**Background**

A service company surveys vineyards for growers and builds its own field equipment. Its crews now walk the lanes with cameras. It needs a small driverless tracked robot that drives the lanes and records the vines with a stereo camera. It will build 20 a year.

**Goals**

- Drive at 2.5 km/h or more on level ground, and turn on the spot.
- Climb, cross and stand on 25 degree slopes, and stay put when the power fails.
- Take 190 N m at each driven sprocket for a few seconds, to get out of ruts.
- Work four hours between stops for energy.
- Carry 10 kg of further instruments, with a height that is set by hand over at least 70 mm.
- Stop both tracks from one emergency button.
- Be towable without power.

**Constraints**

- At most 800 mm wide and 900 mm long over everything, and about 1,040 mm high with the instruments at their lowest. Ground clearance is at least 70 mm.
- At most 250 kg, the limit of the van's ramp, and 25 kPa mean ground pressure.
- The drives run on 24 V, like the rest of the fleet. The computer (a 170 mm square board with a graphics card) and the router use ordinary 230 V adapters, 350 W in all.
- The base works in mud and stands out in rain. The instruments are used in dry weather only.
- There is no hoist in the field: nothing lifted out for service may exceed 25 kg.
- Bought units, material and labour should stay below 14,000 euros a robot.
- The maker is a sheet-metal and welding shop with lathes. It won't pay for moulds or press tools that serve one part.

---

## What a steep lane asks of each track

I began with a budget of 200 kg. The pieces add up to about 225 kg, so with 10 kg of instruments I use 235 kg, or 2,305 N. Rolling resistance on soft soil is taken as 0.15.

- **25 degree climb:** 2,305 × (0.423 + 0.15 × 0.906) / 2 = 644 N a track. At the sprocket's 103 mm pitch radius that is 66 N m.
- **Turn on the spot:** with friction of 0.7, 493 mm of ground contact and tracks 520 mm apart, each sprocket needs 0.103 × (0.7 × 2,305 × 493 / (4 × 520) + 0.15 × 2,305 / 2) = 57 N m.
- **Rut:** 190 N m is a pull of 1,845 N.
- **Stone under one roller:** half the weight, doubled for shock, is 2,300 N.
- **Level driving at 2.5 km/h:** 0.15 × 2,305 N × 0.69 m/s, at 63% from battery to track, takes about 380 W.

## Layout: where sprocket, motors and energy go

| Question | Option | At the brief's limits | Result |
|---|---|---|---|
| Sprocket | At ground level | Axis 118 mm high; the reducer's 126 mm flange hangs 55 mm above ground, against 70 | Out |
| | Raised, track in a triangle | Axis 213 mm high, reducer 150 mm up | Chosen |
| Motors | Across the hull | Two of 171 mm with brake and encoder; at 800 mm overall width the hull is about 410 mm inside, which leaves 34 mm for each reducer | Out |
| | Lengthwise, right-angle reducers | Fit side by side in 310 mm | Chosen |
| Energy | Batteries only | (380 + 350 W) × 4 h = 2.9 kWh; at half discharge about 155 kg of lead batteries, where the mass limit leaves about 70 kg | Out |
| | Generator and one battery pair | 20 + 35 kg | Chosen |

The 230 V adapters also favour a generator. A bought 1.6 kW suitcase set arrives with its own cooling and silencing, which we couldn't develop for 20 robots a year. Lithium batteries would save about 20 kg at two to three times the price. The mass limit doesn't need that saving, so the cost aim decides for lead: two of 12 V, 55 Ah.

## From motor to rubber

Each 24 V, 1 kW motor gives 3.2 N m at 3,000 rpm. Through 40:1 at 75% efficiency that makes about 95 N m at 75 rpm, against the 66 N m of the climb. The reducer is rated for 130 N m and 260 N m peak. The motor's 4 N m spring brake holds 160 N m at the sprocket, and the slope asks 50.

The shaft runs in two 6206 bearings, 67 mm apart, with the track 60 mm outside the outer one. That bearing takes 1.9 times the pull, 3.5 kN in a rut, before track tension; its static rating is about 11 kN, which leaves nearly 4 kN at the sprocket for that tension. The shaft's thinnest driven part is the 25 mm stub with a 4 mm keyway. Taken as a 21 mm round, it sees 104 MPa at 190 N m, or about 210 with the keyway's notch; quenched and tempered 42CrMo4 yields in shear near 400. The key's side carries 15.2 kN on 42 × 3 mm, or 121 MPa; C45 yields near 300.

A nine-tooth sprocket of 15 mm plate drives the track's links. Smooth discs on both sides carry the rubber.

## Wheels, beams and track tension

Two idlers and three rollers a side straddle the guide lugs, each on two 6204 bearings behind lip seals. Two 6 mm plates hold their axles, and a 32 mm brace closes the plates into a frame. Each beam hangs on 8 mm ledges, 382 mm long. The stone load, 100 mm out from the hull, bends them to 230 N m / 4,075 mm³ = 56 MPa.

The front idler slides 53 mm in a fork, moved by an M12 screw. Drawn back 45 mm, it lets the endless track go on. In a hard reverse the track pulls the fork with 1,845 × (1 + 0.89) = 3.5 kN, which is 41 MPa in the screw. I leave out a recoil spring: a jammed stone must be caught by the motor's current limit.

## A dry hull under the generator

The floor, rear wall, chin and front wall are one 3 mm strip with three bends between two 5 mm sides. A flat rim carries platform and hatch on 3 mm foam. Steel strips stop the squeeze at 2 mm, so the screws clamp steel. A bulkhead separates the batteries from the drives' heat, which a filtered 92 mm fan blows out through side louvres.

## Instruments on two sliding tubes

Two 35 mm uprights slide in 40 mm sleeves; four would need four clamps moved together. With 25 kg aloft, a 25 degree cross slope and a factor of 2 for bumps, each side sees 104 N sideways. At full lift that bends the sleeve to 17 MPa. Two M8 knobs at 2 N m press with 1,250 N each and, gripping on two sides at a friction of 0.15, hold 750 N against 245 N of weight. A screw in a slot ends the lift at 80 mm, with 75 mm of tube still in the sleeve.

Friction alone isn't enough: if both knobs worked loose, a raised deck of 25 kg would drop and could crush a hand. So a sprung pin behind each sleeve enters one of nine holes in the upright, 10 mm apart, and carries it. One pin alone takes the weight with the factor of 2, 490 N, up to 5 mm from its guide with the upright's play; that bends its 5 mm to 200 MPa, below C45's 300. Two people change the height, each with a hand on a pin.

## Materials and processes for 20 a year

| Pieces | Material | Process, and what it asks |
|---|---|---|
| Hull sides, beam plates, ledges | S355, 5 to 8 mm | Laser; tabs locate the ledges for welding |
| Hull floor | S355, 3 mm | Laser, three bends |
| Rim, platform, hatch | S235, 5 and 6 mm | Laser; flat, edges broken |
| Control box halves, rear panel | S235, 2 mm | Laser; halves folded as channels |
| Bearing housings, wheels, axles | C45 | Turned; bearing seats ground |
| Drive shafts | 42CrMo4 | Turned, keyways milled, seats ground |
| Sprockets | C45, 15 mm | Laser, hardened to 45 HRC |
| Carrier frame | S235 tube | Sawn, drilled, slots and pockets milled, welded |
| Deck | 6 mm plywood | Laser, varnished |
| Computer case | Aluminium 5052, PA12 | Sheet with rolled corners, printed ends |
| Board box, generator feet | PA12 | Printed from nylon powder; no mould |

Tracks, motors, reducers, bearings, batteries, controllers, generator and instruments are bought.

## Leads that move or hang

The generator's cord hangs in a bight that gives the deck its lift. Leads to the rear panel have service loops, so the panel can hang below its box. The data lead enters the board box through a sealed gland, as an open socket there would let rain reach the control board. It is unplugged at the computer when the deck or the rear panel comes off, and its free plug then needs a cap, which isn't in the model yet. Each shaft sensor's lead crosses its beam in a steel tube, clear of teeth and lugs.

## Building and service

1. Weld and coat the hull, and lower the reducers into their cradles.
2. Push in the bearing cartridges and screw them fast.
3. Bolt on the inner beam plates with their wheels, then sprockets, outer plates and tracks.
4. Screw on the platform, and fit charger, switchgear and batteries through its hatchways.
5. Put the motors in through the control box, and close it with the rear panel.
6. Add carrier frame and deck, then slide in the generator.

For service, four screws free the generator, which slides out forward; two more free the hatch. The motors come out through the control box.

## Check against the brief

- **Speed:** met, 75 rpm × 0.647 m = 2.9 km/h against 2.5.
- **Turn on the spot:** torque suffices, 57 of 95 N m; to be tested on soil.
- **25 degree slopes:** drives and brakes suffice. With the mass midway between the idlers, its centre may lie 246 / tan 25° = 528 mm high; its true place is to be worked out. Tipping and the engine's oil supply on a slope are to be tested.
- **190 N m:** shaft, key, reducer and bearings hold by calculation; the whole drive is to be tested.
- **Four hours:** to be tested. The 15 A charger returns 360 W; on level ground drives, fan and controls take about 440, so the batteries give 0.3 of their 1.3 kWh. The generator's tank holds about 3 litres, so it may burn 0.75 an hour.
- **10 kg of instruments:** uprights, sleeves and posts stay below 20 MPa; rails, deck and sway are to be tested.
- **Height setting:** met, 80 mm against 70, in steps of 10 mm.
- **Emergency stop:** opens the contactor, sets the brakes and cuts the controller enables; to be tested. The generator runs on.
- **Towing:** levers lift the brakes and the hull has two eyes; drag through the reducers is to be tested.
- **Size:** met, about 700 mm wide with leads and strap ends, 814 mm long and 1,041 mm high, against 800, 900 and about 1,040.
- **Clearance:** met between the tracks, 78 mm under the charger's screw heads against 70.
- **Mass:** about 225 kg, or 238 with petrol, oil and the further instruments, against 250; to be weighed.
- **Ground pressure:** met, 2,305 N / (2 × 130 × 493 mm) = 18 kPa against 25.
- **24 V drives, 230 V supply:** met; power adapter and charger take about 810 W of 1,600.
- **Rain and mud:** to be tested. The board box has no open socket; its data lead comes in through a gland.
- **25 kg lifts:** met for a battery, at 17.5 kg. The generator with its base is about 22 kg dry but close to 25 kg with petrol and oil; to be weighed, and its tank emptied first if it is over. The deck stays below 15 kg without the further instruments.
- **Cost:** not costed. Lead batteries, flat laser-cut parts and the bought generator serve it, but prices and labour must be added up against 14,000 euros before release.
- **No moulds or press tools:** met.

Two more weak spots stay open. The idler has only 8 mm of take-up left, about 1% of the track's length; if the track's maker expects more stretch, the beams' slots must be longer. Without a recoil spring, a jammed stone loads fork and axle directly, with the rotor's momentum too; that must be worked out, and a spring added if they can't bear it. 
One risk to the crew is unsolved: while both pins are pulled and the knobs are loose, only hands hold the deck. The manual asks for two people, and for no hand between deck and generator, but the deck needs a device that holds it then, such as a gas spring at each upright.

design.py (build123d, millimetres) builds the pieces and their assembly, and ends with product, the parts list, where each made piece names the folder of its shop programs. Its other words: bodies: what moves as one, the first standing still; joins: how the copies of a body hold; joints: a tree, each at 0 in the pose drawn; stops: copies that meet at the end of a range; couples: gears, screws, belts and cables; rolls: how it runs on the floor; cables: drawn only; order: each copy with the way it comes from, and how far; show: about six seconds of the product at work; along: threaded on before the wire is fixed; carries: the load of its use; yearly: how many are made in a year; spec: the ratings, loads, sizes and flows of such a product; drives: what moves each axis; tools: tool points with their payload. Part 1 of 4:

FILE: design.py
"""Tracked vineyard survey robot: drive base, generator, carrier frame and instrument deck."""

import functools
import math

from build123d import *

# x runs to the right, y forward, z up; y = 0 lies under the sprocket axis.

SIDES = (-1, 1)
thin_t, sheet_t, tapped_t, plate_t, thick_t, heavy_t, block_t = 2, 3, 4, 5, 6, 8, 15
foam_t = 3  # closed-cell EPDM gaskets as cut; steel stops squeeze them to thin_t
pitch_of = {3: 0.5, 4: 0.7, 5: 0.8, 6: 1, 8: 1.25, 10: 1.5, 12: 1.75}
core_of = {3: 2.5, 4: 3.3, 5: 4.2, 6: 5, 8: 6.8, 10: 8.5, 12: 10.2}
clear_of = {3: 3.4, 4: 4.5, 5: 5.5, 6: 6.6, 8: 9, 10: 11, 12: 13}
flats_of = {5: 8, 6: 10, 8: 13, 10: 16, 12: 18}
clinch_hole, rivet_nut_d, rivet_nut_l = 4.2, 7, 11  # M3 clinch nuts; M5 blind rivet nuts
lead_in, tight, grip = 0.8, 0.012, 0.06  # chamfer on seats and spigots; interference of ground bearing seats and of plugs
slide_fit = 0.013  # g6, for bearing rings that stand still under their load

# Tracks
track_x, track_w, track_links = 260, 130, 21
track_half, tread_h, lug_h = 7, 8, 14  # band above and below the cords, tread blocks, guide lugs
lug_in, lug_out, pocket_l = 10, 21, 44
axis_z, pitch_r, teeth = 213, 103, 9
idler_r, roller_r = 55, 45
rear_y, front_y = -131, 362
track_t = 2 * track_half + tread_h
idler_z, roller_z = track_t + idler_r, track_t + roller_r
roller_ys = [rear_y + 105 * k for k in (1, 2, 3)]
fixed_axles = [(rear_y, idler_z)] + [(y, roller_z) for y in roller_ys]

# Wheels and track beams
wheel_w, groove_w, groove_h, wheel_bore = 80, 46, 16, 41
axle_d, wheel_seat, wheel_bearing_w, collar_d = 20, 47, 14, 25
wheel_seal_d, seal_w, bearing_float = 28, 7, 0.5
beam_gap, axle_bolt, axle_hole, axle_tap, axle_drill, axle_play = 94, 10, 10.5, 20, 26, 0.5
between_bearings = wheel_w - 2 * (wheel_bearing_w + seal_w)
seal_at = wheel_w / 2 - seal_w
ring_l, shim_t = beam_gap / 2 - seal_at, 1.5
axle_l, front_axle_l = beam_gap - 2 * axle_play, beam_gap + 2 * (thick_t + axle_play)
brace_at, brace_d = (130, 192), 32
inner_x, outer_x = track_x - beam_gap / 2 - thick_t, track_x + beam_gap / 2
slot_w, slide_back, slide_on = 20.6, 45, 8
bridge_y, block_y, screw_z, tension_d = 288, 208, 126, 12
fork_w = wheel_w + 2 * (shim_t + plate_t)
tab_h, block_tab, leg_bore = 20, 12, 19.95
lead_hole, guide_d, guide_bore, guide_tube = (-108, 154), 12, 8, 14
cover_y, cover_z, cover_screws, sensor_screw = 168, 138, [(-42, -14), (42, 14)], 26
beam_taps = [(0, axis_z + s * sensor_screw) for s in SIDES] + [(cover_y + a, cover_z + b) for a, b in cover_screws]
ledge_w, ledge_z, ledge_y, ledge_bolts = 43, 140, (-112, 270), (-88, 88, 165, 240)
ledge_tabs, ledge_tab, tab_play = (-60, 250), 30, 0.4

# Drive line
ratio, motor_x, motor_z, motor_y = 40, 75, 238, -88
motor_w, motor_l, brake_l, lever_t, motor_pcd = 90, 125, 28, 4, 100  # 90 frame: spigot 80, four M6, shaft 19
lobe_r, lobe_top, plunger_l, lever_switch = 4, 25, 1.5, (20, 10, 6.5)  # a lobe on each brake lever holds a microswitch shut
reducer_section, cradle_xs = (116, 118, 22), (45, 105)
housing_x, housing_l, spigot_d, spigot_l, flange_d, flange_t, nose_d, housing_pcd = 122, 96, 72, 38, 126, 10, 80, 105
main_seat, main_bearing_w, housing_shoulder, main_bearings = 62, 16, 56, (125, 192)  # 6206; the outer one bears 1.9 times the track's pull
shaft_x, shaft_l, shaft_d, stub_d, stub_l, shaft_collar = 45, 248, 30, 25, 78, 38
collar_x, hub_x = main_bearings[1] + main_bearing_w, 222
clip_w, clip_groove = 1.6, 28.6  # DIN 471
key_w, key_h, key_l, key_depth, key_room, key_xs = 8, 7, 50, 4, 3.3, (78, 257)  # DIN 6885
hub_l, hub_d, hub_flange, hub_pcd, hub_bolt = 73, 49.9, 116, 90, 12
disc_t, disc_gap = heavy_t, 50
spacer_l = (disc_gap - block_t) / 2
end_washer_d, end_washer_t = 44, 5
magnet, sensor_gap, bolt_head = (10, 3), 2.5, 6.4
washer_x = hub_x + hub_l + end_washer_t
magnet_holder_l = outer_x + thick_t - sensor_gap - washer_x

# Hull and platform
hull_x, hull_rear, hull_front, floor_z, knee_y, knee_z, hull_top = 160, -170, 440, 80, -38, 162, 309
hull_in = hull_x - plate_t
ledge_x = (hull_x + inner_x) / 2
rim_top = hull_top + thick_t
deck_plate_z = rim_top + thin_t
platform_z = deck_plate_z + plate_t
platform_x, platform_y, notch_x, notch_y, tongue_y = 240, 290, 183, 146, 465
strip_w, land_w, slot_at = 16, 11, (158, -139)
rim_screw_x, seal_x = notch_x - strip_w / 2, hull_in + land_w
platform_ys, hatch_ys, opening = (-40, 0), (26, 230, 445), (154, 36, 436)  # half width and both ends of the hatchway
cross_bar = (189, 202)  # seals the battery bay over the bulkhead
platform_holes = {6: [(160, -238), (129, -263), (148, -278)], 5: [(46, -198), (130, -198), (87, -225)]}  # for attachments
rim_screws = [(s * rim_screw_x, y) for s in SIDES for y in platform_ys + hatch_ys]
hatch_y, hatch_z = (hatch_ys[0] - 12, hatch_ys[-1] + 12), platform_z + thin_t
hatch_top = hatch_z + plate_t
bulkhead_y, battery_y, battery_size, rod_x = 193, 319, (138, 229, 208), 146
floor_top = floor_z + sheet_t
battery_top = floor_top + battery_size[2]
controller_at, controller_screws = (128, 240), [(a, b) for a in (-48, 48) for b in (-32, 32)]
charger_y, charger_screws = 128, [(a, b) for a in (-90, 90) for b in (-30, 30)]
gear_z, contactor_x, fuse_x, busbar_x, gear_pitch, gear_foot = 215, -65, 5, 72, 96, 4
gear_screws = [(x, gear_z + s * gear_pitch / 2) for x in (contactor_x, fuse_x, busbar_x) for s in SIDES]
grommet_d, grommets = 14, [(x, 296) for x in (-24.5, 24.5, 56)]
side_gland, gland_lean, top_gland = (-148, 255), 20, (-8, -225)
breather_at, breather_d, hull_earth = (385, 150), 40, (112, 175)
louvre_y, louvre_z, louvre_slot, louvre_screw = -30, 291, (132, 14), 73
hull_fan_x, hull_fan_bore, hull_fan_screws = -88, 88, [(a * 41.25, b * 41.25) for a in SIDES for b in SIDES]  # 92 mm fan
isolator_d, isolator_screws = 44, [(a * 27, b * 27) for a in SIDES for b in SIDES]
tow_eye = (458, 250)
chin = Plane((0, (hull_rear + knee_y) / 2, (knee_z + floor_z) / 2), x_dir=(1, 0, 0), z_dir=(0, floor_z - knee_z, hull_rear - knee_y))

# Control box
box_w, box_h, box_z, box_rear = 270, 126, 229, -298
panel_y = box_rear - thin_t
panel_screws = [(a * 121, b * 50) for a in SIDES for b in SIDES]
stop_at, rocker_at, button_at = (-101, -26), (-104, 20), [(-64, 26), (-64, -26)]
rocker_hole = (22.2, 28.2)
holder_at, holder_lead, board_box_at = (-36, 11), 3, (57, 10)
board_box, board_size, board_at, board_z = (150, 68, 22.5), (116, 50), -13.5, 7
board_t, board_corner, board_hole = 1.6, 2, 3.2
board_holes = [(board_at + a, b * 20) for a in (-30, 53) for b in SIDES]
lid_screws = [(x, -29.5) for x in (-59, 5, 70.5)] + [(x, 29.5) for x in (-38, -5, 70.5)]
lid_t, lid_gap, lid_foam, whip_x = 2.5, 1, 1.5, 58
data_at, lid_z = (-61, 13), board_box[2] + lid_gap  # the data lead's gland, in the box's upper wall
wire_at, wire_slot, wire_seal, wire_d = (57, -3), (18, 40), (28, 50), 3
wire_places = {name: (4.5 * a, 6 * b) for name, (a, b) in {
    "Left angle": (1, 2.5), "Right brake": (-1, 2.5), "Left brake": (-1, 1.5), "Stop button": (1, 1.5), "Contactor": (-1, 0.5), "Right angle": (1, 0.5), "24 V in": (-1, -0.5),
    "Left CAN": (-1, -1.5), "Right CAN": (1, -1.5), "Gamepad": (-1, -2.5), "Toggles": (1, -2.5)}.items()}
spare_r, spare_pitch = 21, 7  # one turn in each lead between hull and rear panel
plug_row = 19.5
board_plugs = {"24 V in": (53, 0), "Stop button": (42, plug_row), "Antenna": (-0.6, 7.5), "Data": (-47.5, 2),
               **{name: (x, plug_row) for x, name in ((13, "Contactor"), (22.5, "Left brake"), (31, "Right brake"))},
               **{name: (-19 + 13.5 * k, -plug_row) for k, name in enumerate(("Left CAN", "Right CAN"))},
               **{name: (6 + 12 * k, -plug_row) for k, name in enumerate(("Left angle", "Right angle", "Toggles", "Gamepad"))}}
# JST series and poles: only leads with the same pin-out have the same plug
plug_kinds = {"24 V in": ("XH", 2), "Contactor": ("XH", 3), "Stop button": ("XH", 4), "Left brake": ("PH", 2), "Right brake": ("PH", 2),
              "Left angle": ("PH", 3), "Right angle": ("PH", 3), "Gamepad": ("PH", 3), "Toggles": ("PH", 4), "Left CAN": ("PH", 5), "Right CAN": ("PH", 5), "Data": ("PH", 6)}
plug_h = {"XH": 9.8, "PH": 8}  # mated, above the board

# Carrier frame and deck
frame_x, post_y, foot_bolt, tube_t = 213, 230, 41, 2
post, rail, rail_l, sleeve, upright, bearer_h = 30, (40, 30), 520, 40, 35, 20
post_z, rail_z, sleeve_top, knob_z, knob_l = platform_z + plate_t, 445, 602, 563, 35
sleeve_t = 1.5  # a bore of 37 passes the upright at the tubes' tolerances, beside its seam
sleeve_corner, upright_corner = [(w / 2 - 2 * t) * math.sqrt(2) + 2 * t for w, t in ((sleeve, sleeve_t), (upright, tube_t))]
lift, lift_stop_z, lift_slot_w = 80, 586, 7  # the knobs bear on the uprights over all of the lift
pin_step, pin_stroke, pin_nut_l = 10, 6, 8  # sprung pins carry the uprights, should the knobs work loose
rail_top = rail_z + rail[1]
upright_z = rail_z + tube_t  # the uprights stand on the rails' floors, and keep two widths in their sleeves at full lift
rail_pocket, pocket_r = sleeve - 2 * sleeve_t, 2 * tube_t
deck_z, deck_t, deck_x, deck_rear, deck_front = 868, 6, 292, -252, 262
deck_top, bearer_z = deck_z + deck_t, deck_z - bearer_h
bearer_y, deck_screw_ys = (-100, 240), (-82, 225)
mast_y, mast_top, mast_drop, vent_at, vent_d = 240, 925, 10, 50, 4
mast_l, cross_l, spine_l = mast_top - bearer_z + mast_drop, 2 * frame_x - upright, mast_y - upright
frame_earth_z = 725
deck_screws = [(s * frame_x, y) for s in SIDES for y in deck_screw_ys]
deck_hole, deck_sink = (168, -163), 11.4
rcd_size, rcd_z, rcd_screws = (82, 160, 50), 757, (-55, 55)
rcd_inlet, rcd_outlet, rcd_earth = (-18, 28), (-29, 30), (29, -5)
router_at, router_screws, antennas = (-234, -42), [(-26, -25), (-26, 25)], [(-34, 19), (-9, 24), (28, 7)]
strip_at, strip_screws, strip_tie = (13, -184), (-70, 70), (85, 30)
adapter_at, gnss_at = (-128, 35), (-244, 70)

# Computer
pc_x, pc_y, pc_w, pc_h, pc_r, pc_t, pc_l, pc_seam = 159, -20, 262, 130, 28, 1.5, 170, 48
bezel_l, lip_l, lip_t, pc_screw_zs = (40, 65), 14, 7, (38, 90)
pc_split, pc_vent_x = -80, 10
pillar_l, pc_pillars, card_screws = 68, [(a * 78, y) for a in SIDES for y in (45, 128)], [(-8, 50), (-8, 130)]
board_pillar = (10, pillar_l, 4, 11)  # diameter, length, thread, its depth
net_ports, usb_ports = [(10, 97), (29, 85)], [(-8, 96), (-8, 83)]
pc_whips = [(91, 99, 212), (91, 33, 135)]

# Generator: a suitcase set that is bought whole, and stands on the maker's base and feet
gen_x, gen_rear, gen_front, gen_floor, gen_shoulder, gen_crown = 162, -76, 454, 338, 698, 724
gen_y, gen_wall, gen_edge, gen_waist, gen_below = (gen_rear + gen_front) / 2, 5, 45, 500, 305
gen_inside = gen_floor + gen_wall
handle_w, handle_top, handle_t = 56, 790, 28
grille_size, grille_z, grille_t, grille_field = (230, 300), 502, 6, (184, 264)
grille_screws = [(a * 101, b) for a in SIDES for b in (-136, -2, 133)]
door_size, door_corner, door_up, door_z, door_t, door_window = (340, 280), 44, 12, 554, 2.9, (288, 200)
door_screws, door_dome = [(a * 160, b * 72) for a in SIDES for b in SIDES], (294, 212, 18)
socket_size, socket_z, socket_window, socket_sunk, socket_at, dial_at = (198, 206), 475, (156, 170), 30, (0, 50), (-52, 50)
socket_screws, starter_at = [(a * 88, b * 88) for a in SIDES for b in SIDES], (385, 560)
base_size, base_window, base_z = (272, 508), (100, 56, 372), gen_floor - sheet_t
gen_feet = [(a * 91, gen_y + b * 230) for a in SIDES for b in SIDES]
foot_d, foot_grip, foot_thread, foot_ramp = 80, 5.5, 14, (-4, 8.5)
ear_ys = (hatch_ys[0], hatch_ys[-1])  # clear of the doors
base_ears = [(s * rim_screw_x, y) for s in SIDES for y in ear_ys]
crank_z, engine_y, mount_h = 445, 50, 15
engine_mounts = [(a * 85, y) for a in SIDES for y in (76, 190)]
flywheel_y, fan_y, fan_d = 215, 250, 150
fan_eye, fan_blades, fan_h, chute_x, chute_z = 112, 12, 33, 48, 523
cowl_d, cowl_y, cowl_t, shroud_x, shroud_top = 177, (222, 289), 2.5, 64, 640
duct_x, duct_top, duct_nose, duct_hole, hose_hole = 83, 570, gen_front - socket_sunk - thin_t, (62, 530), (-72, 540)
muffler_at, muffler_d, muffler_z, muffler_t, pipe_d = (25, -12), 76, (400, 596), 1.5, 22
tail_z, port_z, tail_l, header_l = 461, 545, 86, 57
port_y = engine_y - 5
tank_y, tank_size, tank_wall, neck_x, neck_d, mouth_d = 310, (250, 150, 96), 4, 80, 50, 42
tap_at, tap_d, barb_z = (-dial_at[0], 370), 10, 548
collar_z, collar_hole, neck_z, neck_thread = gen_crown - 2, 62, duct_top + tank_size[2], 16
cap_z = collar_z + 8
neck_l = cap_z + neck_thread - neck_z
inverter_y, inverter_size = 360, (140, 90, 110)

LOW = (Align.CENTER, Align.CENTER, Align.MIN)
HIGH = (Align.CENTER, Align.CENTER, Align.MAX)
CUT = Mode.SUBTRACT


def circle_of(pcd, count=4, start=45):
    return [(pcd / 2 * math.cos(a), pcd / 2 * math.sin(a)) for a in (math.radians(start + 360 * k / count) for k in range(count))]


def holes(points, d):
    """Round holes in the sketch under way."""
    with Locations(*points):
        Circle(d / 2, mode=CUT)


def block(xs, ys, zs, mode=Mode.ADD):
    with Locations((xs[0], ys[0], zs[0])):
        Box(xs[1] - xs[0], ys[1] - ys[0], zs[1] - zs[0], align=Align.MIN, mode=mode)


def rod(d, start, end, at=((0, 0),), along="z", mode=Mode.ADD):
    """Cylinders from start to end along one axis; at gives the other two coordinates, in the order x, y, z."""
    low, length = min(start, end), abs(end - start)
    place = {"x": lambda a, b: Pos(low, a, b) * Rot(0, 90, 0), "y": lambda a, b: Pos(a, low, b) * Rot(-90, 0, 0), "z": lambda a, b: Pos(a, b, low)}[along]
    with Locations(*[place(*p) for p in at]):
        Cylinder(d / 2, length, align=LOW, mode=mode)


def turned(profile):
    """A profile of (radius, z) corners revolved about z; a third figure chamfers that corner."""
    with BuildPart() as p:
        with BuildSketch(Plane.XZ) as section:
            Polygon(*[c[:2] for c in profile], align=None)
            for r, z, size in [c for c in profile if len(c) == 3]:
                chamfer(section.vertices().sort_by_distance((r, z, 0))[0], size)
        revolve(axis=Axis.Z)
    return p.part


def bent(points, t, r):
    """The section of a bent sheet, from the corners of its middle line and the inside radius."""
    with BuildLine() as middle:
        FilletPolyline(*points, radius=r + t / 2)
    with BuildSketch() as section:
        with BuildLine():
            add(middle.wire().offset_2d(t / 2, side=Side.LEFT, closed=False))
            add(middle.wire().offset_2d(t / 2, side=Side.RIGHT, closed=False))
            for end, near in ((points[0], points[1]), (points[-1], points[-2])):
                across = (Vector(near) - Vector(end)).normalized().rotate(Axis.Z, 90) * t / 2
                Line(Vector(end) + across, Vector(end) - across)
        make_face()
    return section.sketch


def box_tube(w, h, length, t=tube_t):
    with BuildPart() as p:
        with BuildSketch():
            RectangleRounded(w, h, 2 * t)
            RectangleRounded(w - 2 * t, h - 2 * t, t, mode=CUT)
        extrude(amount=length)
    return p.part


def honeycomb(width, height, across, row, web, depth):
    """The places of six-sided openings in staggered rows that fill a field, and one such opening."""
    rows, count = int(height / row - 0.3), int(width / across)
    a, tip, flank = (across - web) / 2, 2 * row / 3 - 0.6 * web, row / 3 - 0.3 * web
    spots = [((i - (count - 1 - j % 2) / 2) * across, (j - (rows - 1) / 2) * row) for j in range(rows) for i in range(count - j % 2)]
    with BuildPart() as cell:
        with BuildSketch():
            Polygon((a, -flank), (a, flank), (0, tip), (-a, flank), (-a, -flank), (0, -tip), align=None)
        extrude(amount=depth, both=True)
    return spots, cell.part


# ---------------------------------------------------------------- hull

def louvre_opening():
    with BuildSketch() as s:
        RectangleRounded(*louvre_slot, 4)
        with Locations(*[(k * louvre_screw, 0) for k in SIDES]):
            Circle(clear_of[4] / 2)
    return s.sketch


def tab_slots(z):
    """For the tabs of a ledge whose middle lies at z; they are welded shut."""
    with Locations(*[(y, z) for y in ledge_tabs]):
        Rectangle(ledge_tab + tab_play, heavy_t + tab_play, mode=CUT)


def make_hull_side():
    with BuildPart() as p:
        with BuildSketch():
            Polygon((hull_rear, knee_z), (knee_y, floor_z), (hull_front, floor_z), (hull_front, hull_top), (hull_rear, hull_top), align=None)
            with Locations((hull_front, tow_eye[1])):
                SlotOverall(2 * (tow_eye[0] - hull_front) + 48, 48)  # towing eye
            holes([tow_eye], 22)
            holes([(0, axis_z)], spigot_d + 0.4)
            holes([(a, axis_z + b) for a, b in circle_of(housing_pcd)], clear_of[8])
            holes([(controller_at[0] + a, controller_at[1] + b) for a, b in controller_screws], clear_of[5])
            holes([side_gland], 16.4)
            holes([breather_at], breather_d + 0.5)
            with Locations((louvre_y, louvre_z)):
                add(louvre_opening(), mode=CUT)
            tab_slots(ledge_z + heavy_t / 2)
        extrude(amount=plate_t)
    return p.part


def make_hull_floor():
    """Rear wall, sloping chin, floor and front wall in one strip."""
    h = sheet_t / 2
    slope = math.atan2(knee_z - floor_z, knee_y - hull_rear)
    middle = [(hull_rear + h, hull_top), (hull_rear + h, knee_z + h * math.tan(math.pi / 4 - slope / 2)), (knee_y + h * math.tan(slope / 2), floor_z + h), (hull_front - h, floor_z + h), (hull_front - h, hull_top)]
    with BuildPart() as p:
        extrude(Plane.YZ * bent(middle, sheet_t, sheet_t), amount=hull_in, both=True)
        with BuildSketch(Plane.XZ.offset(-hull_rear)):
            with Locations((0, motor_z)):
                RectangleRounded(262, motor_w + 10, 8)  # the motors go in and out through the control box
        extrude(amount=sheet_t, both=True, mode=CUT)
        with BuildSketch(chin):
            Circle(isolator_d / 2 + 0.3)
            with Locations((hull_fan_x, 0)):
                Circle(hull_fan_bore / 2)
            with Locations(*isolator_screws, *[(hull_fan_x + a, b) for a, b in hull_fan_screws]):
                Circle(clear_of[4] / 2)
        extrude(amount=-sheet_t, mode=CUT)
        with BuildSketch(Plane.XZ.offset(-hull_front)):
            with Locations((0, louvre_z)):
                add(louvre_opening())  # the battery bay's high outlet
        extrude(amount=sheet_t, mode=CUT)
        rod(clear_of[4], floor_z, floor_top, [(a, charger_y + b) for a, b in charger_screws], mode=CUT)
    return p.part


def make_bulkhead():
    """Shuts the batteries off from the heat and the switchgear of the drive bay."""
    with BuildPart() as p:
        with BuildSketch():
            with Locations((0, (floor_top + hull_top) / 2)):
                Rectangle(2 * hull_in, hull_top - floor_top)
            holes(gear_screws, 4)
            holes(grommets, grommet_d)
            holes([hull_earth], clear_of[5])
        extrude(amount=sheet_t)
    return p.part


def make_reducer_cradle():
    """Two of these hold a reducer in line with the hull's bore while its shaft goes in."""
    w, h, r = reducer_section
    arm, top = w / 2 + 8, axis_z - h / 2 + 16
    with BuildPart() as p:
        with BuildSketch():
            Polygon((-32, floor_top), (44, floor_top), (arm, top - 18), (arm, top), (-arm, top), (-arm, top - 18), (-32, top - 45), align=None)
            with Locations((0, axis_z)):
                RectangleRounded(w + 0.6, h + 0.6, r + 0.3, mode=CUT)
            holes([(8, 118)], 44)
        extrude(amount=sheet_t)
    return p.part


def span(half_width, rear, front, corner):
    """A rounded rectangle on the centre line, from rear to front."""
    with BuildSketch() as s:
        with Locations((0, (rear + front) / 2)):
            RectangleRounded(2 * half_width, front - rear, corner)
    return s.sketch


def hull_mouth():
    """The hull's open top, narrower at the rear, where the gasket passes inside the platform's slots."""
    with BuildSketch() as s:
        add(span(hull_in, slot_at[1] + 30, cross_bar[0], 3))
        add(span(hull_in, cross_bar[1], hull_front - sheet_t, 3))
        add(span(hull_in - land_w, hull_rear + sheet_t, 0, 3))
    return s.sketch


def hatchways():
    """One over the switchgear, one over the batteries."""
    with BuildSketch() as s:
        add(span(opening[0], opening[1], cross_bar[0], 10))
        add(span(opening[0], cross_bar[1], opening[2], 10))
    return s.sketch


def make_hull_rim():
    with BuildPart() as p:
        with BuildSketch():
            add(span(notch_x, hull_rear - 22, hull_front + 22, 10))
            add(hull_mouth(), mode=CUT)
            holes(rim_screws, 6)
        extrude(amount=thick_t)
    return p.part


def make_hull_gasket():
    with BuildPart() as p:
        with BuildSketch():
            add(span(seal_x, hull_rear + sheet_t - land_w, hull_front - sheet_t + land_w, 8))
            add(hull_mouth(), mode=CUT)
        extrude(amount=foam_t)
    return p.part


def make_hatch_gasket():
    with BuildPart() as p:
        with BuildSketch():
            add(span(seal_x, opening[1] - land_w, opening[2] + land_w, 8))
            add(hatchways(), mode=CUT)
        extrude(amount=foam_t)
    return p.part


def stop_strip(rear, screw_ys):
    """Lies outside a gasket, so that the screws clamp steel on steel."""
    with BuildPart() as p:
        with BuildSketch():
            add(span(strip_w / 2, rear, hatch_ys[-1] + 10, 4))
            holes([(0, y) for y in screw_ys], clear_of[6])
        extrude(amount=thin_t)
    return p.part


def make_rim_strip():
    return stop_strip(hull_rear - 10, platform_ys + hatch_ys)


def make_hatch_strip():
    return stop_strip(hatch_ys[0] - 10, hatch_ys)


def make_hatch():
    """Lies under the generator, over batteries, fuses, contactor, charger and controllers."""
    with BuildPart() as p:
        with BuildSketch():
            add(span(notch_x, *hatch_y, 8))
            holes([(s * rim_screw_x, y) for s in SIDES for y in hatch_ys], clear_of[6])
        extrude(amount=plate_t)
    return p.part


def make_ledge():
    with BuildPart() as p:
        with BuildSketch():
            with Locations((ledge_w / 2, sum(ledge_y) / 2)):
                Rectangle(ledge_w, ledge_y[1] - ledge_y[0])
            with Locations(*[(0, y) for y in ledge_tabs]):
                Rectangle(2 * plate_t, ledge_tab)  # tabs set its height for welding
            with Locations(*[(ledge_x - hull_x, y) for y in ledge_bolts]):
                SlotOverall(clear_of[10] + 2, clear_of[10], mode=CUT)  # sets the wheels in line with the sprocket
        extrude(amount=heavy_t)
    return p.part


def make_platform():
    half = [(platform_x, -platform_y), (platform_x, -notch_y), (notch_x, -notch_y), (notch_x, notch_y), (platform_x, notch_y), (platform_x, platform_y), (notch_x, platform_y), (notch_x, tongue_y)]
    with BuildPart() as p:
        with BuildSketch() as s:
            Polygon(*half, *[(-x, y) for x, y in reversed(half)], align=None)
            fillet(s.vertices(), 10)
            holes(rim_screws, clear_of[6])
            add(hatchways(), mode=CUT)
            holes([(a * frame_x, b * post_y + c * foot_bolt) for a in SIDES for b in SIDES for c in SIDES], clear_of[8])
            with Locations(*[(a * slot_at[0], slot_at[1]) for a in SIDES]):
                SlotOverall(34, 5, rotation=90, mode=CUT)  # for the tongues of attachments
            for d, points in platform_holes.items():
                holes([(a * x, y) for a in SIDES for x, y in points], d)
        extrude(amount=plate_t)
    return p.part


def make_control_box_bottom():
    w, h = (box_w - thin_t) / 2, (box_h - thin_t) / 2
    with BuildPart() as p:
        extrude(Plane.XZ * bent([(-w, 0), (-w, h), (w, h), (w, 0)], thin_t, thin_t), amount=hull_rear - box_rear)
    return p.part


def make_control_box_top():
    with BuildPart() as p:
        add(make_control_box_bottom())
        rod(16.4, 0, box_h, [(top_gland[0], top_gland[1] - hull_rear)], mode=CUT)
    return p.part


def panel_frame(hole, t):
    w, h, ear = box_w / 2 - thin_t, box_h / 2 - thin_t, 23
    with BuildPart() as p:
        with BuildSketch():
            RectangleRounded(2 * w, 2 * h, 2.5)
            with BuildSketch(mode=CUT) as window:
                Rectangle(2 * w - 12, 2 * (h - ear + 4))
                Rectangle(2 * (w - ear + 4.5), 2 * h - 12)  # a key reaches the motors' screws
                fillet(window.vertices(), 4)
            holes(panel_screws, hole)
        extrude(amount=t)
    return p.part


def make_control_box_frame():
    return panel_frame(4, tapped_t)


def make_panel_gasket():
    return panel_frame(8, foam_t)


def make_rear_panel():
    with BuildPart() as p:
        with BuildSketch():
            RectangleRounded(box_w, box_h, 4)
            holes(panel_screws, clear_of[4])
            holes([stop_at], 22.3)  # IEC 60947-5-1 operator hole
            holes(button_at, 12.2)
            with Locations(rocker_at):
                Rectangle(*rocker_hole, mode=CUT)
            holes([(holder_at[0] + a * 9, holder_at[1] - 9) for a in SIDES], clear_of[3])
            holes([(board_box_at[0] + a, board_box_at[1] + b) for a, b in board_holes], clinch_hole)
            holes([(holder_at[0], holder_at[1] + holder_lead)], 8.4)  # the receiver's lead
            with Locations(Pos(*board_box_at) * Pos(*wire_at)):
                RectangleRounded(*wire_slot, 3, mode=CUT)
        extrude(amount=thin_t)
    return p.part


def make_board_box():
    w, h, d = board_box
    with BuildPart() as p:
        with BuildSketch():
            RectangleRounded(w, h, 4)
        extrude(amount=d)
        with BuildSketch(Plane.XY.offset(lid_t)):
            RectangleRounded(w - 2 * lid_t, h - 2 * lid_t, 2)
            holes(lid_screws, 8)
        extrude(amount=d, mode=CUT)
        rod(7, lid_t, board_z, board_holes)
        with BuildSketch(Pos(*wire_at)):
            RectangleRounded(wire_seal[0] + 4, wire_seal[1] + 4, 4)
        extrude(amount=thin_t + lid_t)
        with BuildSketch(Pos(*wire_at)):
            RectangleRounded(wire_seal[0] + 0.6, wire_seal[1] + 0.6, 3)  # seat of the lead seal
        extrude(amount=thin_t, mode=CUT)
        with BuildSketch(Pos(*wire_at)):
            RectangleRounded(*wire_slot, 3)
        extrude(amount=board_z, mode=CUT)
        rod(clear_of[3], 0, board_z, board_holes, mode=CUT)
        rod(2.3, d - 10, d, lid_screws, mode=CUT)
        rod(12.4, h / 2 - lid_t, h / 2, [data_at], "y", CUT)
        rod(6.4, h / 2 - lid_t, h / 2, [(whip_x, 13)], "y", CUT)
    return p.part


def make_board_lid():
    with BuildPart() as p:
        with BuildSketch():
            RectangleRounded(*board_box[:2], 4)
        extrude(amount=lid_t)
        chamfer(p.faces().sort_by(Axis.Z)[-1].outer_wire().edges(), 0.8)
        rod(5.2, -lid_gap, 0, lid_screws)  # stops that set the gasket's squeeze
        rod(3.2, -lid_gap, lid_t, lid_screws, mode=CUT)
    return p.part


def make_lid_gasket():
    w, h, _ = board_box
    with BuildPart() as p:
        with BuildSketch():
            RectangleRounded(w, h, 4)
            with BuildSketch(mode=CUT):
                RectangleRounded(w - 7, h - 7, 2)
                holes(lid_screws, 9)
            holes(lid_screws, 5.4)
        extrude(amount=lid_foam)
    return p.part


def make_lead_seal():
    """Lies between box and panel, and closes round the cores of each lead."""
    with BuildPart() as p:
        with BuildSketch():
            RectangleRounded(*wire_seal, 3)
            holes(wire_places.values(), wire_d)
        extrude(amount=foam_t)
    return p.part


def make_control_board():
    with BuildPart() as p:
        with BuildSketch():
            RectangleRounded(*board_size, board_corner)
            holes([(x - board_at, y) for x, y in board_holes], board_hole)
        extrude(amount=board_t)
    return p.part


def make_receiver_holder():
    with BuildPart() as p:
        with BuildSketch(Plane.XZ):
            with Locations((0, 12)):
                Rectangle(31, 24)
            fillet(vertices().group_by(Axis.Y)[-1], 6)
        extrude(amount=14, both=True)
        block((-9.3, 9.3), (-3, 14), (6, 16.5), CUT)
        rod(2.3, 0, 10, [(a * 9, -9) for a in SIDES], mode=CUT)
        rod(8, -sheet_t, 0, [(0, holder_lead)])  # a collar lines the panel's hole
        rod(5, -sheet_t, 6, [(0, holder_lead)], mode=CUT)
    return p.part


def make_battery_frame():
    w, l, _ = battery_size
    with BuildPart() as p:
        with BuildSketch():
            with Locations((0, bulkhead_y + sheet_t + 0.4 - battery_y)):
                Rectangle(2 * hull_in - 0.8, l - 20, align=(Align.CENTER, Align.MIN))
            RectangleRounded(2 * (w + thin_t), l + 2 * thin_t, 4, mode=CUT)
            holes([(s * rod_x, 0) for s in SIDES], 6)
        extrude(amount=heavy_t)
    return p.part


def make_battery_pad():
    """Lines the frame, and takes up the scatter of the batteries' cases."""
    with BuildPart() as p:
        Box(180, heavy_t - 1, foam_t, align=LOW)
    return p.part


def make_battery_clamp():
    with BuildPart() as p:
        with BuildSketch():
            RectangleRounded(2 * opening[0] - 2, 30, 4)
            holes([(s * rod_x, 0) for s in SIDES], clear_of[6])
        extrude(amount=plate_t)
    return p.part


# ---------------------------------------------------------------- track units

def around(circles):
    """The taut outline round circles (y, z, r), given anticlockwise."""
    with BuildSketch() as s:
        corners = []
        for (y0, z0, r0), (y1, z1, r1) in zip(circles, circles[1:] + circles[:1]):
            a = math.atan2(z1 - z0, y1 - y0) - math.acos((r0 - r1) / math.hypot(y1 - y0, z1 - z0))
            corners += [(y0 + r0 * math.cos(a), z0 + r0 * math.sin(a)), (y1 + r1 * math.cos(a), z1 + r1 * math.sin(a))]
        with BuildLine():
            for k in range(0, len(corners), 2):
                run = Line(corners[k], corners[k + 1])
                TangentArc(corners[k + 1], corners[(k + 2) % len(corners)], tangent=run % 1)
        make_face()
    return s.sketch


def track_loop(out):
    """The cord line of the track, moved outward by out."""
    r = idler_r + track_half + out
    return around([(0, axis_z, pitch_r + out), (rear_y, idler_z, r), (front_y, idler_z, r)])


def make_track():
    """Endless rubber track on steel cords and cross-links, with two rows of guide lugs."""
    cords = track_loop(0).wire()
    top = cords.param_at_point((0, axis_z + pitch_r, 0))

    def stations(count, phase):
        for k in range(count):
            u = (top + (k + phase) / count) % 1
            at, way = cords.position_at(u), cords.tangent_at(u)
            way = way if way.cross(at - Vector(0, idler_z)).Z < 0 else -way
            yield Plane((0, at.X, at.Y), x_dir=(1, 0, 0), z_dir=(0, way.Y, -way.X)).location

    w = track_w / 2
    with BuildPart() as tread:
        with BuildSketch(Plane.XY.offset(track_half - 2)):
            Polygon((4, -12), (w - 12, -12), (w - 8, -1), (w, -1), (w, 12), (4, 12), align=None)
            mirror(about=Plane.YZ)
        extrude(amount=tread_h + 2.5)
        with Locations(*[(0, y, track_half + tread_h) for y in (-7.5, -3, 2.5, 7)]):
            Box(track_w, 1.2, 2.6, mode=CUT)
    with BuildPart() as link:
        with BuildSketch(Plane.YZ.offset(lug_in)):
            Polygon((-14, -4), (-6, -track_half - lug_h), (6, -track_half - lug_h), (14, -4), align=None)
        extrude(amount=lug_out - lug_in)
        mirror(about=Plane.YZ)
        with BuildSketch(Plane.YZ):
            Polygon((-12, -4), (-6, -track_half - 8), (6, -track_half - 8), (12, -4), align=None)
        extrude(amount=lug_in, both=True)
    with BuildPart() as p:
        extrude(Plane.YZ * (track_loop(track_half) - track_loop(-track_half)), amount=w, both=True)
        with Locations(*stations(track_links, 0)):
            with Locations((0, 0, 1)):
                Box(2 * lug_in - 2, pocket_l, 16, align=HIGH, mode=CUT)
        with Locations(*stations(track_links, 0.5)):
            add(link.part)
        with Locations(*stations(2 * track_links, 0.35)):
            add(tread.part)
        extrude(Plane.YZ * (track_loop(30) - track_loop(track_half + tread_h)), amount=track_w, both=True, mode=CUT)
    return p.part


def beam_sketch():
    with BuildSketch() as s:
        add(around([(0, axis_z, 58), (*lead_hole, 14), (rear_y, idler_z - 3, 30), (front_y + 8, idler_z - 1, 32)]))
        holes(fixed_axles + [brace_at], axle_hole)
        holes([lead_hole], guide_d + 0.5)
        with BuildSketch(mode=CUT):
            with Locations(((bridge_y - slide_back + front_y + slide_on) / 2, idler_z)):
                Rectangle(front_y + slide_on - bridge_y + slide_back, slot_w)
            with Locations((front_y + slide_on - (slot_w - axle_d) / 2, idler_z)):
                Circle(slot_w / 2)
        with Locations((block_y, screw_z)):
            Rectangle(block_t + 1, block_tab + 0.6, align=(Align.MIN, Align.CENTER), mode=CUT)
    return s.sketch


def make_inner_beam_plate():
    with BuildPart() as p:
        with BuildSketch():
            add(beam_sketch())
            holes([(0, axis_z)], nose_d + 0.6)  # the bearing housing pilots the beam
            tab_slots(ledge_z - heavy_t / 2)
        extrude(amount=thick_t)
    return p.part


def make_outer_beam_plate():
    with BuildPart() as p:
        with BuildSketch():
            add(beam_sketch())
            holes([(0, axis_z)], 26)
            with Locations((cover_y, cover_z)):
                RectangleRounded(66, 44, 8, mode=CUT)
            holes(beam_taps, 4)
        extrude(amount=thick_t)
    return p.part


def guide_profile():
    body, end = beam_gap / 2 - 0.3, beam_gap / 2 + thick_t
    half = [(guide_bore / 2, end), (guide_d / 2, end, lead_in), (guide_d / 2, body), (guide_tube / 2, body)]
    return half + [(c[0], -c[1], *c[2:]) for c in reversed(half)]


def make_lead_guide():
    """A steel tube that takes the sensor's lead across the beam, 13 mm or more from teeth, idler and lugs."""
    return turned(guide_profile())


def make_tension_cover():
    with BuildPart() as p:
        with BuildSketch():
            RectangleRounded(98, 54, 10)
            holes(cover_screws, clear_of[4])
        extrude(amount=thin_t)
    return p.part


def wheel_profile(r, stock=0):
    """Two treads that straddle the guide lugs, each with a seat for a 6204 and its lip seal; stock is left there for grinding.
    The outer seat is deeper than its bearing goes, so that the axle's collar can't preload the pair."""
    w, g, bore = wheel_w / 2, groove_w / 2, (wheel_seat - tight) / 2 - stock

    def half(seat):
        return [(wheel_bore / 2, seat), (bore, seat), (bore, w, lead_in + stock), (r, w, 2), (r, g), (r - groove_h, g)]

    return half(between_bearings / 2 - bearing_float) + [(c[0], -c[1], *c[2:]) for c in reversed(half(between_bearings / 2))]


def make_idler():
    return turned(wheel_profile(idler_r))


def make_roller():
    return turned(wheel_profile(roller_r))


def axle_profile():
    r = (axle_d - slide_fit) / 2
    half = [(collar_d / 2, between_bearings / 2), (r, between_bearings / 2), (r, axle_l / 2, lead_in), (0, axle_l / 2)]
    return half + [(c[0], -c[1], *c[2:]) for c in reversed(half)]


def tapped_axle(profile, length):
    with BuildPart() as p:
        add(turned(profile))
        for s in SIDES:
            rod(axle_bolt, s * length / 2, s * (length / 2 - axle_tap), mode=CUT)
            rod(core_of[axle_bolt], s * length / 2, s * (length / 2 - axle_drill), mode=CUT)
    return p.part


def make_axle():
    """Ends short of the beam plates, so that its bolts clamp rings and bearings against the collar."""
    return tapped_axle(axle_profile(), axle_l)


def brace_profile():
    r, end = brace_d / 2, beam_gap / 2
    return [(0, -end), (r, -end, lead_in), (r, end, lead_in), (0, end)]


def make_beam_brace():
    """Joins the beam plates high above the axles, and so closes the beam into a frame."""
    return tapped_axle(brace_profile(), beam_gap)


def front_axle_profile():
    r, end = (axle_d - slide_fit) / 2, front_axle_l / 2
    return [(0, -end), (r, -end, lead_in), (r, end, lead_in), (0, end)]


def make_front_axle():
    """Slides in the slots of both beam plates; a washer on each end ties the plates together."""
    return tapped_axle(front_axle_profile(), front_axle_l)


def bush_profile(outside, bore, length):
    return [(bore / 2, 0), (outside / 2, 0), (outside / 2, length, 0.4), (bore / 2, length, 0.4)]


ring_profile = bush_profile(wheel_seal_d, axle_d + 0.1, ring_l)
idler_ring_profile = bush_profile(wheel_seal_d, axle_d + 0.1, seal_w)
sleeve_profile = bush_profile(collar_d + 2, axle_d + 0.2, between_bearings)
spacer_profile = bush_profile(hub_flange, hub_d + 0.3, spacer_l)


def make_axle_ring():
    """Clamps a bearing's inner ring, and is the track of its lip seal."""
    return turned(ring_profile)


def make_idler_ring():
    return turned(idler_ring_profile)


def make_axle_sleeve():
    return turned(sleeve_profile)


def make_fork_bridge():
    with BuildPart() as p:
        with BuildSketch():
            Polygon((-fork_w / 2, -20), (fork_w / 2, -20), (fork_w / 2, 26), (14, screw_z - idler_z + 16), (-14, screw_z - idler_z + 16), (-fork_w / 2, 26), align=None)
            Rectangle(beam_gap + 2 * thick_t, tab_h)
            holes([(0, screw_z - idler_z)], tension_d)
        extrude(amount=block_t)
    return p.part


def make_fork_leg():
    with BuildPart() as p:
        with BuildSketch():
            Circle(20)
            Rectangle(front_y - bridge_y - block_t, 40, align=(Align.MAX, Align.CENTER))
            Circle(leg_bore / 2, mode=CUT)
        extrude(amount=plate_t)
    return p.part


def make_screw_block():
    with BuildPart() as p:
        with BuildSketch():
            Rectangle(beam_gap - 0.6, 32)
            Rectangle(beam_gap + 2 * thick_t - 0.6, block_tab)
            Circle(clear_of[tension_d] / 2, mode=CUT)
        extrude(amount=block_t)
    return p.part


def housing_profile(stock=0):
    first, second = main_bearings[0] + main_bearing_w - housing_x, main_bearings[1] - housing_x
    seat = (main_seat - tight) / 2 - stock
    return [(seat, 0, lead_in + stock), (spigot_d / 2, 0, lead_in), (spigot_d / 2, spigot_l), (flange_d / 2, spigot_l), (flange_d / 2, spigot_l + flange_t, lead_in), (nose_d / 2, spigot_l + flange_t),
            (nose_d / 2, housing_l, lead_in), (seat, housing_l, lead_in + stock), (seat, second), (housing_shoulder / 2, second), (housing_shoulder / 2, first), (seat, first)]


def make_bearing_housing():
    with BuildPart() as p:
        add(turned(housing_profile()))
        rod(clear_of[8], spigot_l, spigot_l + flange_t, circle_of(housing_pcd), mode=CUT)
    return p.part


def shaft_profile(stock=0):
    clip, collar, seat = main_bearings[0] - shaft_x, collar_x - shaft_x, hub_x - shaft_x
    r, stub, slip = (shaft_d + tight) / 2 + stock, (stub_d - 0.04) / 2, (shaft_d - 0.04) / 2
    return [(0, 0), (stub, 0, lead_in), (stub, stub_l - 4), (r, stub_l - 4, lead_in + stock), (r, clip - clip_w), (clip_groove / 2, clip - clip_w), (clip_groove / 2, clip), (r, clip), (r, collar),
            (shaft_collar / 2 + stock, collar), (shaft_collar / 2 + stock, seat, lead_in + stock), (slip, seat), (slip, shaft_l, lead_in), (0, shaft_l)]


def key_seats():
    """Middle along the shaft, and floor above its axis, of the two keyways."""
    return [(x - shaft_x, d / 2 - key_depth) for x, d in zip(key_xs, (stub_d, shaft_d))]


def make_drive_shaft():
    with BuildPart() as p:
        add(turned(shaft_profile()))
        for z, floor in key_seats():
            with BuildSketch(Plane.YZ.offset(floor)):
                with Locations((0, z)):
                    SlotOverall(key_l, key_w, rotation=90)
            extrude(amount=key_h, mode=CUT)
        rod(axle_bolt, shaft_l - axle_tap - 2, shaft_l, mode=CUT)
        rod(core_of[axle_bolt], shaft_l - axle_drill - 2, shaft_l, mode=CUT)
    return p.part


def hub_profile():
    back = track_x - disc_gap / 2 - hub_x
    return [(shaft_d / 2, 0, lead_in), (hub_d / 2, 0, lead_in), (hub_d / 2, back), (hub_flange / 2, back), (hub_flange / 2, back + spacer_l), (hub_d / 2, back + spacer_l), (hub_d / 2, hub_l, lead_in), (shaft_d / 2, hub_l, lead_in)]


def make_sprocket_hub():
    with BuildPart() as p:
        add(turned(hub_profile()))
        block((0, shaft_d / 2 + key_room), (-key_w / 2, key_w / 2), (0, hub_l), CUT)
        rod(hub_bolt, 0, hub_l, circle_of(hub_pcd, 8, 0), mode=CUT)
    return p.part


def make_sprocket():
    with BuildPart() as p:
        with BuildSketch() as s:
            Circle(pitch_r - 1)
            holes(circle_of(2 * pitch_r + 2, teeth, 180 / teeth), 38)
            fillet(s.vertices(), 6)
            Circle(hub_d / 2 + 0.2, mode=CUT)
            holes(circle_of(hub_pcd), clear_of[hub_bolt])
        extrude(amount=block_t)
    return p.part


def make_side_disc():
    """Carries the track's rubber beside the teeth, and has no opening that could take a finger."""
    with BuildPart() as p:
        with BuildSketch():
            Circle(pitch_r - track_half)
            Circle(hub_d / 2 + 0.2, mode=CUT)
            holes(circle_of(hub_pcd), clear_of[hub_bolt])
        extrude(amount=disc_t)
    return p.part


def make_disc_spacer():
    with BuildPart() as p:
        add(turned(spacer_profile))
        rod(clear_of[hub_bolt], 0, spacer_l, circle_of(hub_pcd), mode=CUT)
    return p.part


def make_end_washer():
    """Hardened and tempered, as it carries the end bolt's preload across the hub's bore."""
    with BuildPart() as p:
        with BuildSketch():
            Circle(end_washer_d / 2)
            Circle(clear_of[10] / 2, mode=CUT)
        extrude(amount=end_washer_t)
    return p.part


def make_magnet_holder():
    """Sits on the end bolt's head, and holds the magnet on the shaft's axis and off the steel."""
    with BuildPart() as p:
        Cylinder(11, magnet_holder_l, align=LOW)
        hexagon(flats_of[axle_bolt] + 0.2, 0, bolt_head, CUT)
        rod(magnet[0] + 0.1, magnet_holder_l - magnet[1], magnet_holder_l, mode=CUT)
        chamfer(p.faces().sort_by(Axis.Z)[-1].inner_wires()[0].edges(), lead_in)
    return p.part


# ---------------------------------------------------------------- carrier frame and deck

def make_foot_plate():
    with BuildPart() as p:
        with BuildSketch():
            RectangleRounded(46, 2 * foot_bolt + 30, 5)
            with Locations(*[(0, s * foot_bolt) for s in SIDES]):
                SlotOverall(clear_of[8] + 4, clear_of[8], mode=CUT)  # sets the sleeves to the uprights' spacing
            holes([(0, 0)], 8)  # vent
        extrude(amount=plate_t)
    return p.part


def make_post():
    return box_tube(post, post, rail_z - post_z)


def make_rail():
    with BuildPart() as p:
        add(box_tube(*rail, rail_l))
        with BuildSketch(Plane.XZ.offset(rail[1] / 2)):
            with Locations((0, rail_l / 2)):
                RectangleRounded(rail_pocket, rail_pocket, pocket_r)  # carries the sleeve's bore on, and drains it
        extrude(amount=upright_z - rail_top, mode=CUT)
    return p.part


def make_sleeve():
    with BuildPart() as p:
        add(box_tube(sleeve, sleeve, sleeve_top - rail_top, sleeve_t))
        with Locations(Plane((0, 0, knob_z - rail_top), z_dir=(1, 1, 0))):
            Cylinder(clear_of[8] / 2, sleeve, align=LOW, mode=CUT)
        for along in "xy":  # the lift's stop screw takes the hole that faces forward, and the height pin the one that faces aft
            rod(clear_of[6], -sleeve, sleeve, [(0, lift_stop_z - rail_top)], along, CUT)
    return p.part


def lift_slot():
    """Middle along the upright, and length, of the slot whose lower end meets the stop screw."""
    low, high = lift_stop_z - lift - 3 - upright_z, lift_stop_z + 6 - upright_z
    return (low + high) / 2, high - low


def make_right_upright():
    middle, length = lift_slot()
    with BuildPart() as p:
        add(box_tube(upright, upright, bearer_z - upright_z))
        with BuildSketch(Plane.XZ):
            with Locations((0, middle)):
                SlotOverall(length, lift_slot_w, rotation=90)
        extrude(amount=-upright, mode=CUT)
        rod(clear_of[5], -upright, 0, [(0, lift_stop_z - k * pin_step - upright_z) for k in range(lift // pin_step + 1)], "y", CUT)  # for the height pin
    return p.part


def make_left_upright():
    with BuildPart() as p:
        add(make_right_upright())
        rod(rivet_nut_d, -upright, 0, [(0, rcd_z + a - upright_z) for a in rcd_screws], "y", CUT)
        rod(rivet_nut_d, 0, upright, [(0, frame_earth_z - upright_z)], "x", CUT)
    return p.part


def make_bearer():
    with BuildPart() as p:
        add(box_tube(upright, bearer_h, bearer_y[1] - bearer_y[0]))
        rod(rivet_nut_d, -bearer_h, 0, [(0, y - bearer_y[0]) for y in deck_screw_ys], "y", CUT)
    return p.part


def vented_tube(length):
    with BuildPart() as p:
        add(box_tube(upright, bearer_h, length))
        rod(vent_d, 0, bearer_h, [(0, vent_at)], "y", CUT)
    return p.part


def make_cross_tube():
    return vented_tube(cross_l)


def make_spine():
    return vented_tube(spine_l)


def make_mast():
    return box_tube(upright, upright, mast_l)


def make_mast_cap():
    with BuildPart() as p:
        with BuildSketch():
            RectangleRounded(upright, upright, 2 * tube_t)
            Circle(3, mode=CUT)
        extrude(amount=thick_t)
    return p.part


def make_deck():
    half = [(160, deck_rear), (160, -218), (deck_x, -95), (deck_x, deck_front), (19, deck_front), (19, mast_y - 19)]
    with BuildPart() as p:
        with BuildSketch() as s:
            Polygon(*half, *[(-x, y) for x, y in reversed(half)], align=None)
            fillet(s.vertices(), 3)
            holes([(a * deck_hole[0], deck_hole[1]) for a in SIDES], 44)
            holes([(router_at[0] + a, router_at[1] + b) for a, b in router_screws], clear_of[4])
            holes([(strip_at[0] + a, strip_at[1]) for a in strip_screws], clear_of[4])
            holes([(pc_x + a, pc_y + b) for a, b in pc_pillars + card_screws], clear_of[4])
            holes([gnss_at], clear_of[6])
            holes([(strip_tie[0], strip_at[1] + k * strip_tie[1]) for k in SIDES], 5)
        extrude(amount=deck_t)
        with Locations(*[(x, y, deck_t) for x, y in deck_screws]):
            CounterSinkHole(clear_of[5] / 2, deck_sink / 2, counter_sink_angle=90)
    return p.part


# ---------------------------------------------------------------- computer

def case_shell(web_z, way):
    """Half of the case, rolled round both corners and ending at the seam."""
    w, z = (pc_w - pc_t) / 2, web_z + way * pc_t / 2
    with BuildPart() as p:
        extrude(Plane.XZ * bent([(-w, pc_seam), (-w, z), (w, z), (w, pc_seam)], pc_t, pc_r - pc_t), amount=pc_l, dir=(0, 1, 0))
        rod(clear_of[3], -pc_w, pc_w, [(y, pc_screw_zs[way < 0]) for y in (lip_l / 2, pc_l - lip_l / 2)], "x", CUT)
    return p.part


def make_case_tray():
    with BuildPart() as p:
        add(case_shell(0, 1))
        rod(clear_of[4], 0, pc_t, pc_pillars + card_screws, mode=CUT)
    return p.part


def make_case_hood():
    spots, cell = honeycomb(156, 134, 13, 11.5, 3.5, pc_t)
    with BuildPart() as p:
        add(case_shell(pc_h, -1))
        with Locations(*[(pc_vent_x + x, y + pc_l / 2, pc_h) for x, y in spots if math.hypot(x, y) > 15]):
            add(cell, mode=CUT)
        with BuildSketch(Plane.XY.offset(pc_h)):
            with Locations((pc_split, pc_l / 2)):
                SlotOverall(pc_l - 12, pc_t, rotation=90)  # the seam, as a slit
        extrude(amount=-pc_t, mode=CUT)
    return p.part

def bezel(length, recess, way):
    """An end of the case, from its lip at y = lip_l back to y = -length, with a sunk face, and a seam and a row of notches on top."""
    def outline(inset, y):
        with BuildSketch(Plane.XZ.offset(-y)) as s:
            with Locations((0, pc_h / 2)):
                RectangleRounded(pc_w - 2 * inset, pc_h - 2 * inset, pc_r - inset)
        return s.sketch

    with BuildPart() as p:
        extrude(outline(0, 0), amount=length)
        fillet(p.edges().group_by(Axis.Y)[0], 4)
        extrude(outline(pc_t + 0.2, 0), amount=-lip_l)
        extrude(outline(6, -length), amount=-recess, mode=CUT)
        extrude(outline(pc_t + lip_t, lip_l), amount=lip_l + 4, mode=CUT)
        extrude(outline(3, -4), amount=length - recess - 7, mode=CUT)
        with Locations((way * pc_split, -length / 2, pc_h)):
            Box(pc_t, length, 2, mode=CUT)
        with Locations(*[(way * pc_vent_x + 11 * (k - 6.5), -2, pc_h) for k in range(14)]):
            Box(7, 4, 2, mode=CUT)
        for s in SIDES:
            rod(2.3, s * pc_w / 2, s * (pc_w / 2 - 12), [(lip_l / 2, z) for z in pc_screw_zs], "x", CUT)
    return p.part


def make_rear_bezel():
    face = -bezel_l[0] + 4
    with BuildPart() as p:
        add(bezel(bezel_l[0], 4, 1))
        for x in (pc_split, 44):
            block((x - 1.5, x + 1.5), (face - 3, face), (6, pc_h - 6))
        block((-66, -18), (face - 1.5, face), (32, 62))  # surround of the lower ports
        block((-116, -94), (face - 2, face), (72, 94))  # surround of the spare inlet
        rod(9, face - 2, face, [(-105, 83)], "y", CUT)
        block((-120, -90), (face, face + 3), (102, 106), CUT)
        heads = [(-72, 116), (38, 116), (68, 114), (103, 104), (103, 30)]  # screw heads, printed with the bezel
        rod(6, face - 1.5, face, heads, "y")
        rod(2.5, face - 1.5, face, heads, "y", CUT)
        for (x, z), field in (((-42, 108), (54, 18)), ((12, 38), (54, 48)), ((-30, 19), (27, 18))):
            spots, cell = honeycomb(*field, 9, 7.5, 2.4, 3)
            with Locations(*[Pos(x + a, face, z + b) * Rot(90, 0, 0) for a, b in spots]):
                add(cell, mode=CUT)
        with BuildSketch(Plane.XZ.offset(-face)):
            with Locations((11, 90)):
                Rectangle(57, 27)
            with Locations((-42, 50)):
                Rectangle(38, 14)
            with Locations(*[w[:2] for w in pc_whips]):
                Circle(3.2)
        extrude(amount=3, both=True, mode=CUT)
    return p.part


def make_front_bezel():
    with BuildPart() as p:
        add(bezel(bezel_l[1], 2, -1))
        with BuildSketch(Plane.XZ.offset(bezel_l[1] - 2)):
            with Locations((0, pc_h / 2)):
                with GridLocations(0, 12, 1, 7):
                    SlotOverall(170, 5)  # air inlet
        extrude(amount=-3, mode=CUT)
    return p.part


def pillar(d, length, thread, depth):
    with BuildPart() as p:
        Cylinder(d / 2, length, align=LOW)
        for end, way in ((0, 1), (length, -1)):
            rod(thread, end, end + way * depth, mode=CUT)
            rod(core_of[thread], end, end + way * (depth + 4), mode=CUT)
    return p.part


def make_board_pillar():
    return pillar(*board_pillar)


# ---------------------------------------------------------------- generator, with its base and feet

def crowned_block(wall):
    with BuildPart() as p:
        with BuildSketch(Plane.YZ) as side:
            with BuildLine():
                Polyline((gen_front, gen_shoulder), (gen_front, gen_below), (gen_rear, gen_below), (gen_rear, gen_shoulder))
                ThreePointArc((gen_rear, gen_shoulder), (gen_y, gen_crown), (gen_front, gen_shoulder))
            make_face()
            fillet(side.vertices(), 54)
            if wall:
                offset(amount=-wall)
        extrude(amount=gen_x - wall, both=True)
        fillet(p.faces().filter_by(Axis.X).edges(), gen_edge - wall)
    return p.part


@functools.cache
def shell_body(wall=0):
    """The generator's skin, moved inward by wall: crowned above, tucked in below, with its handle."""
    with BuildPart() as upper:
        add(crowned_block(wall))
        split(bisect_by=Plane.XY.offset(gen_waist), keep=Keep.TOP)
    with BuildPart() as lower:
        with BuildSketch(Plane.XZ.offset(-gen_y)):
            with Locations((0, (gen_below + gen_crown) / 2)):
                RectangleRounded(2 * (gen_x - wall), gen_crown - gen_below - 2 * wall, 85 - wall)
        extrude(amount=gen_front - gen_y - wall, both=True)
        fillet(lower.faces().filter_by(Axis.Y).edges(), gen_edge - wall)
        split(bisect_by=Plane.XY.offset(gen_waist), keep=Keep.BOTTOM)
        split(bisect_by=Plane.XY.offset(gen_floor + wall), keep=Keep.TOP)
        fillet(lower.edges().group_by(Axis.Z)[0], 8 - wall)
    with BuildPart() as handle:
        with BuildSketch(Plane.YZ) as arch:
            with Locations((gen_y, 620)):
                Polygon((-245, 0), (245, 0), (245, 45), (140, handle_top - 620), (-140, handle_top - 620), (-245, 45), align=None)
            fillet(arch.vertices().group_by(Axis.Y)[-1], 70)
            fillet(arch.vertices().filter_by_position(Axis.Y, 0, 680), 18)
            with Locations((gen_y, handle_top - handle_t - 45)):
                RectangleRounded(190, 90, 25, mode=CUT)
            if wall:
                offset(amount=-wall)
        extrude(amount=handle_w / 2 - wall, both=True)
        fillet(handle.faces().filter_by(Axis.X).edges(), 11 - wall)
    with BuildPart() as p:
        add(upper.part)
        add(lower.part)
        before = p.part
        add(handle.part)
        root = [e for e in new_edges(before, handle.part, combined=p.part) if e.length > 0.01]
        fillet(root, 8 + wall)
    return p.part


def shell_skin():
    """The outer skin with the seam of its two halves."""
    with BuildPart() as p:
        add(shell_body())
        outline = section(shell_body(), Plane.YZ, mode=Mode.PRIVATE).face()
        with BuildSketch(Plane.YZ):
            with Locations((gen_y, grille_z + grille_size[1] / 2)):
                Rectangle(600, 200, align=(Align.CENTER, Align.MIN))
            add(Plane.YZ.to_local_coords(Face(outline.outer_wire().offset_2d(-1))), mode=CUT)
        extrude(amount=0.8, both=True, mode=CUT)
    return p.part


def shell_openings():
    """Each open face of the shell: its plane, window, window's corner radius, and screw holes."""
    return {"rear": (Plane((0, gen_rear, grille_z), (1, 0, 0), (0, -1, 0)), grille_field, 14, grille_screws),
            "front": (Plane((0, gen_front, socket_z), (-1, 0, 0), (0, 1, 0)), socket_window, 14, socket_screws),
            "left": (Plane((-gen_x, gen_y, door_z), (0, -1, 0), (-1, 0, 0)), door_window, 30, door_screws),
            "right": (Plane((gen_x, gen_y, door_z), (0, 1, 0), (1, 0, 0)), door_window, 30, door_screws)}


def buy_generator_shell():
    with BuildPart() as p:
        add(shell_skin())
        rod(86, gen_shoulder, collar_z, [(neck_x, tank_y)])  # seat of the spill collar
        add(shell_body(gen_wall), mode=CUT)
        for plane, window, corner, screws in shell_openings().values():
            with BuildSketch(plane):
                RectangleRounded(*window, corner)
                with Locations(*screws):
                    Circle(2)
            extrude(amount=-gen_wall - 2, mode=CUT)
        rod(collar_hole, gen_shoulder, collar_z, [(neck_x, tank_y)], mode=CUT)
        rod(14, gen_floor, gen_floor + foot_thread, gen_feet)
        rod(6, gen_floor, gen_floor + foot_thread, gen_feet, mode=CUT)
        rod(12, gen_x - gen_wall, gen_x, [starter_at], "x", CUT)
    return p.part


def door_form(wall=0):
    """The shell's side with the door's dome, on a base plate: the door's inner face, or its outer face at wall."""
    slant, foot = 25, -22
    grow = wall * math.tan(math.radians(45 - slant / 2))
    with BuildPart() as p:
        with BuildSketch(Plane.XY.offset(wall)):
            RectangleRounded(door_dome[0] + 2 * grow, door_dome[1] + 2 * grow, 36 + grow)
        extrude(amount=door_dome[2], taper=slant)
        fillet(p.edges().group_by(Axis.Z)[-1], 10 + wall)
        add(shell_openings()["right"][0].to_local_coords(crowned_block(-wall)))
        split(bisect_by=Plane.XY.offset(foot), keep=Keep.TOP)
        fillet(p.faces().filter_by(Plane.XY).sort_by(Axis.Z)[1].inner_wires()[0].edges(), 6 - wall)
        block((-290, 290), (-275, 195), (foot - 20, foot))
    return p.part


def door_outline():
    with BuildSketch() as s:
        with Locations((0, door_up)):
            RectangleRounded(*door_size, door_corner)
    return s.sketch


def buy_side_door():
    """A domed cover whose upper edge follows the shell over its shoulder."""
    with BuildPart() as p:
        extrude(door_outline(), amount=30, both=True)
        add(door_form(door_t), mode=Mode.INTERSECT)
        add(door_form(), mode=CUT)
        rod(clear_of[4], 0, door_t, door_screws, mode=CUT)
    return p.part
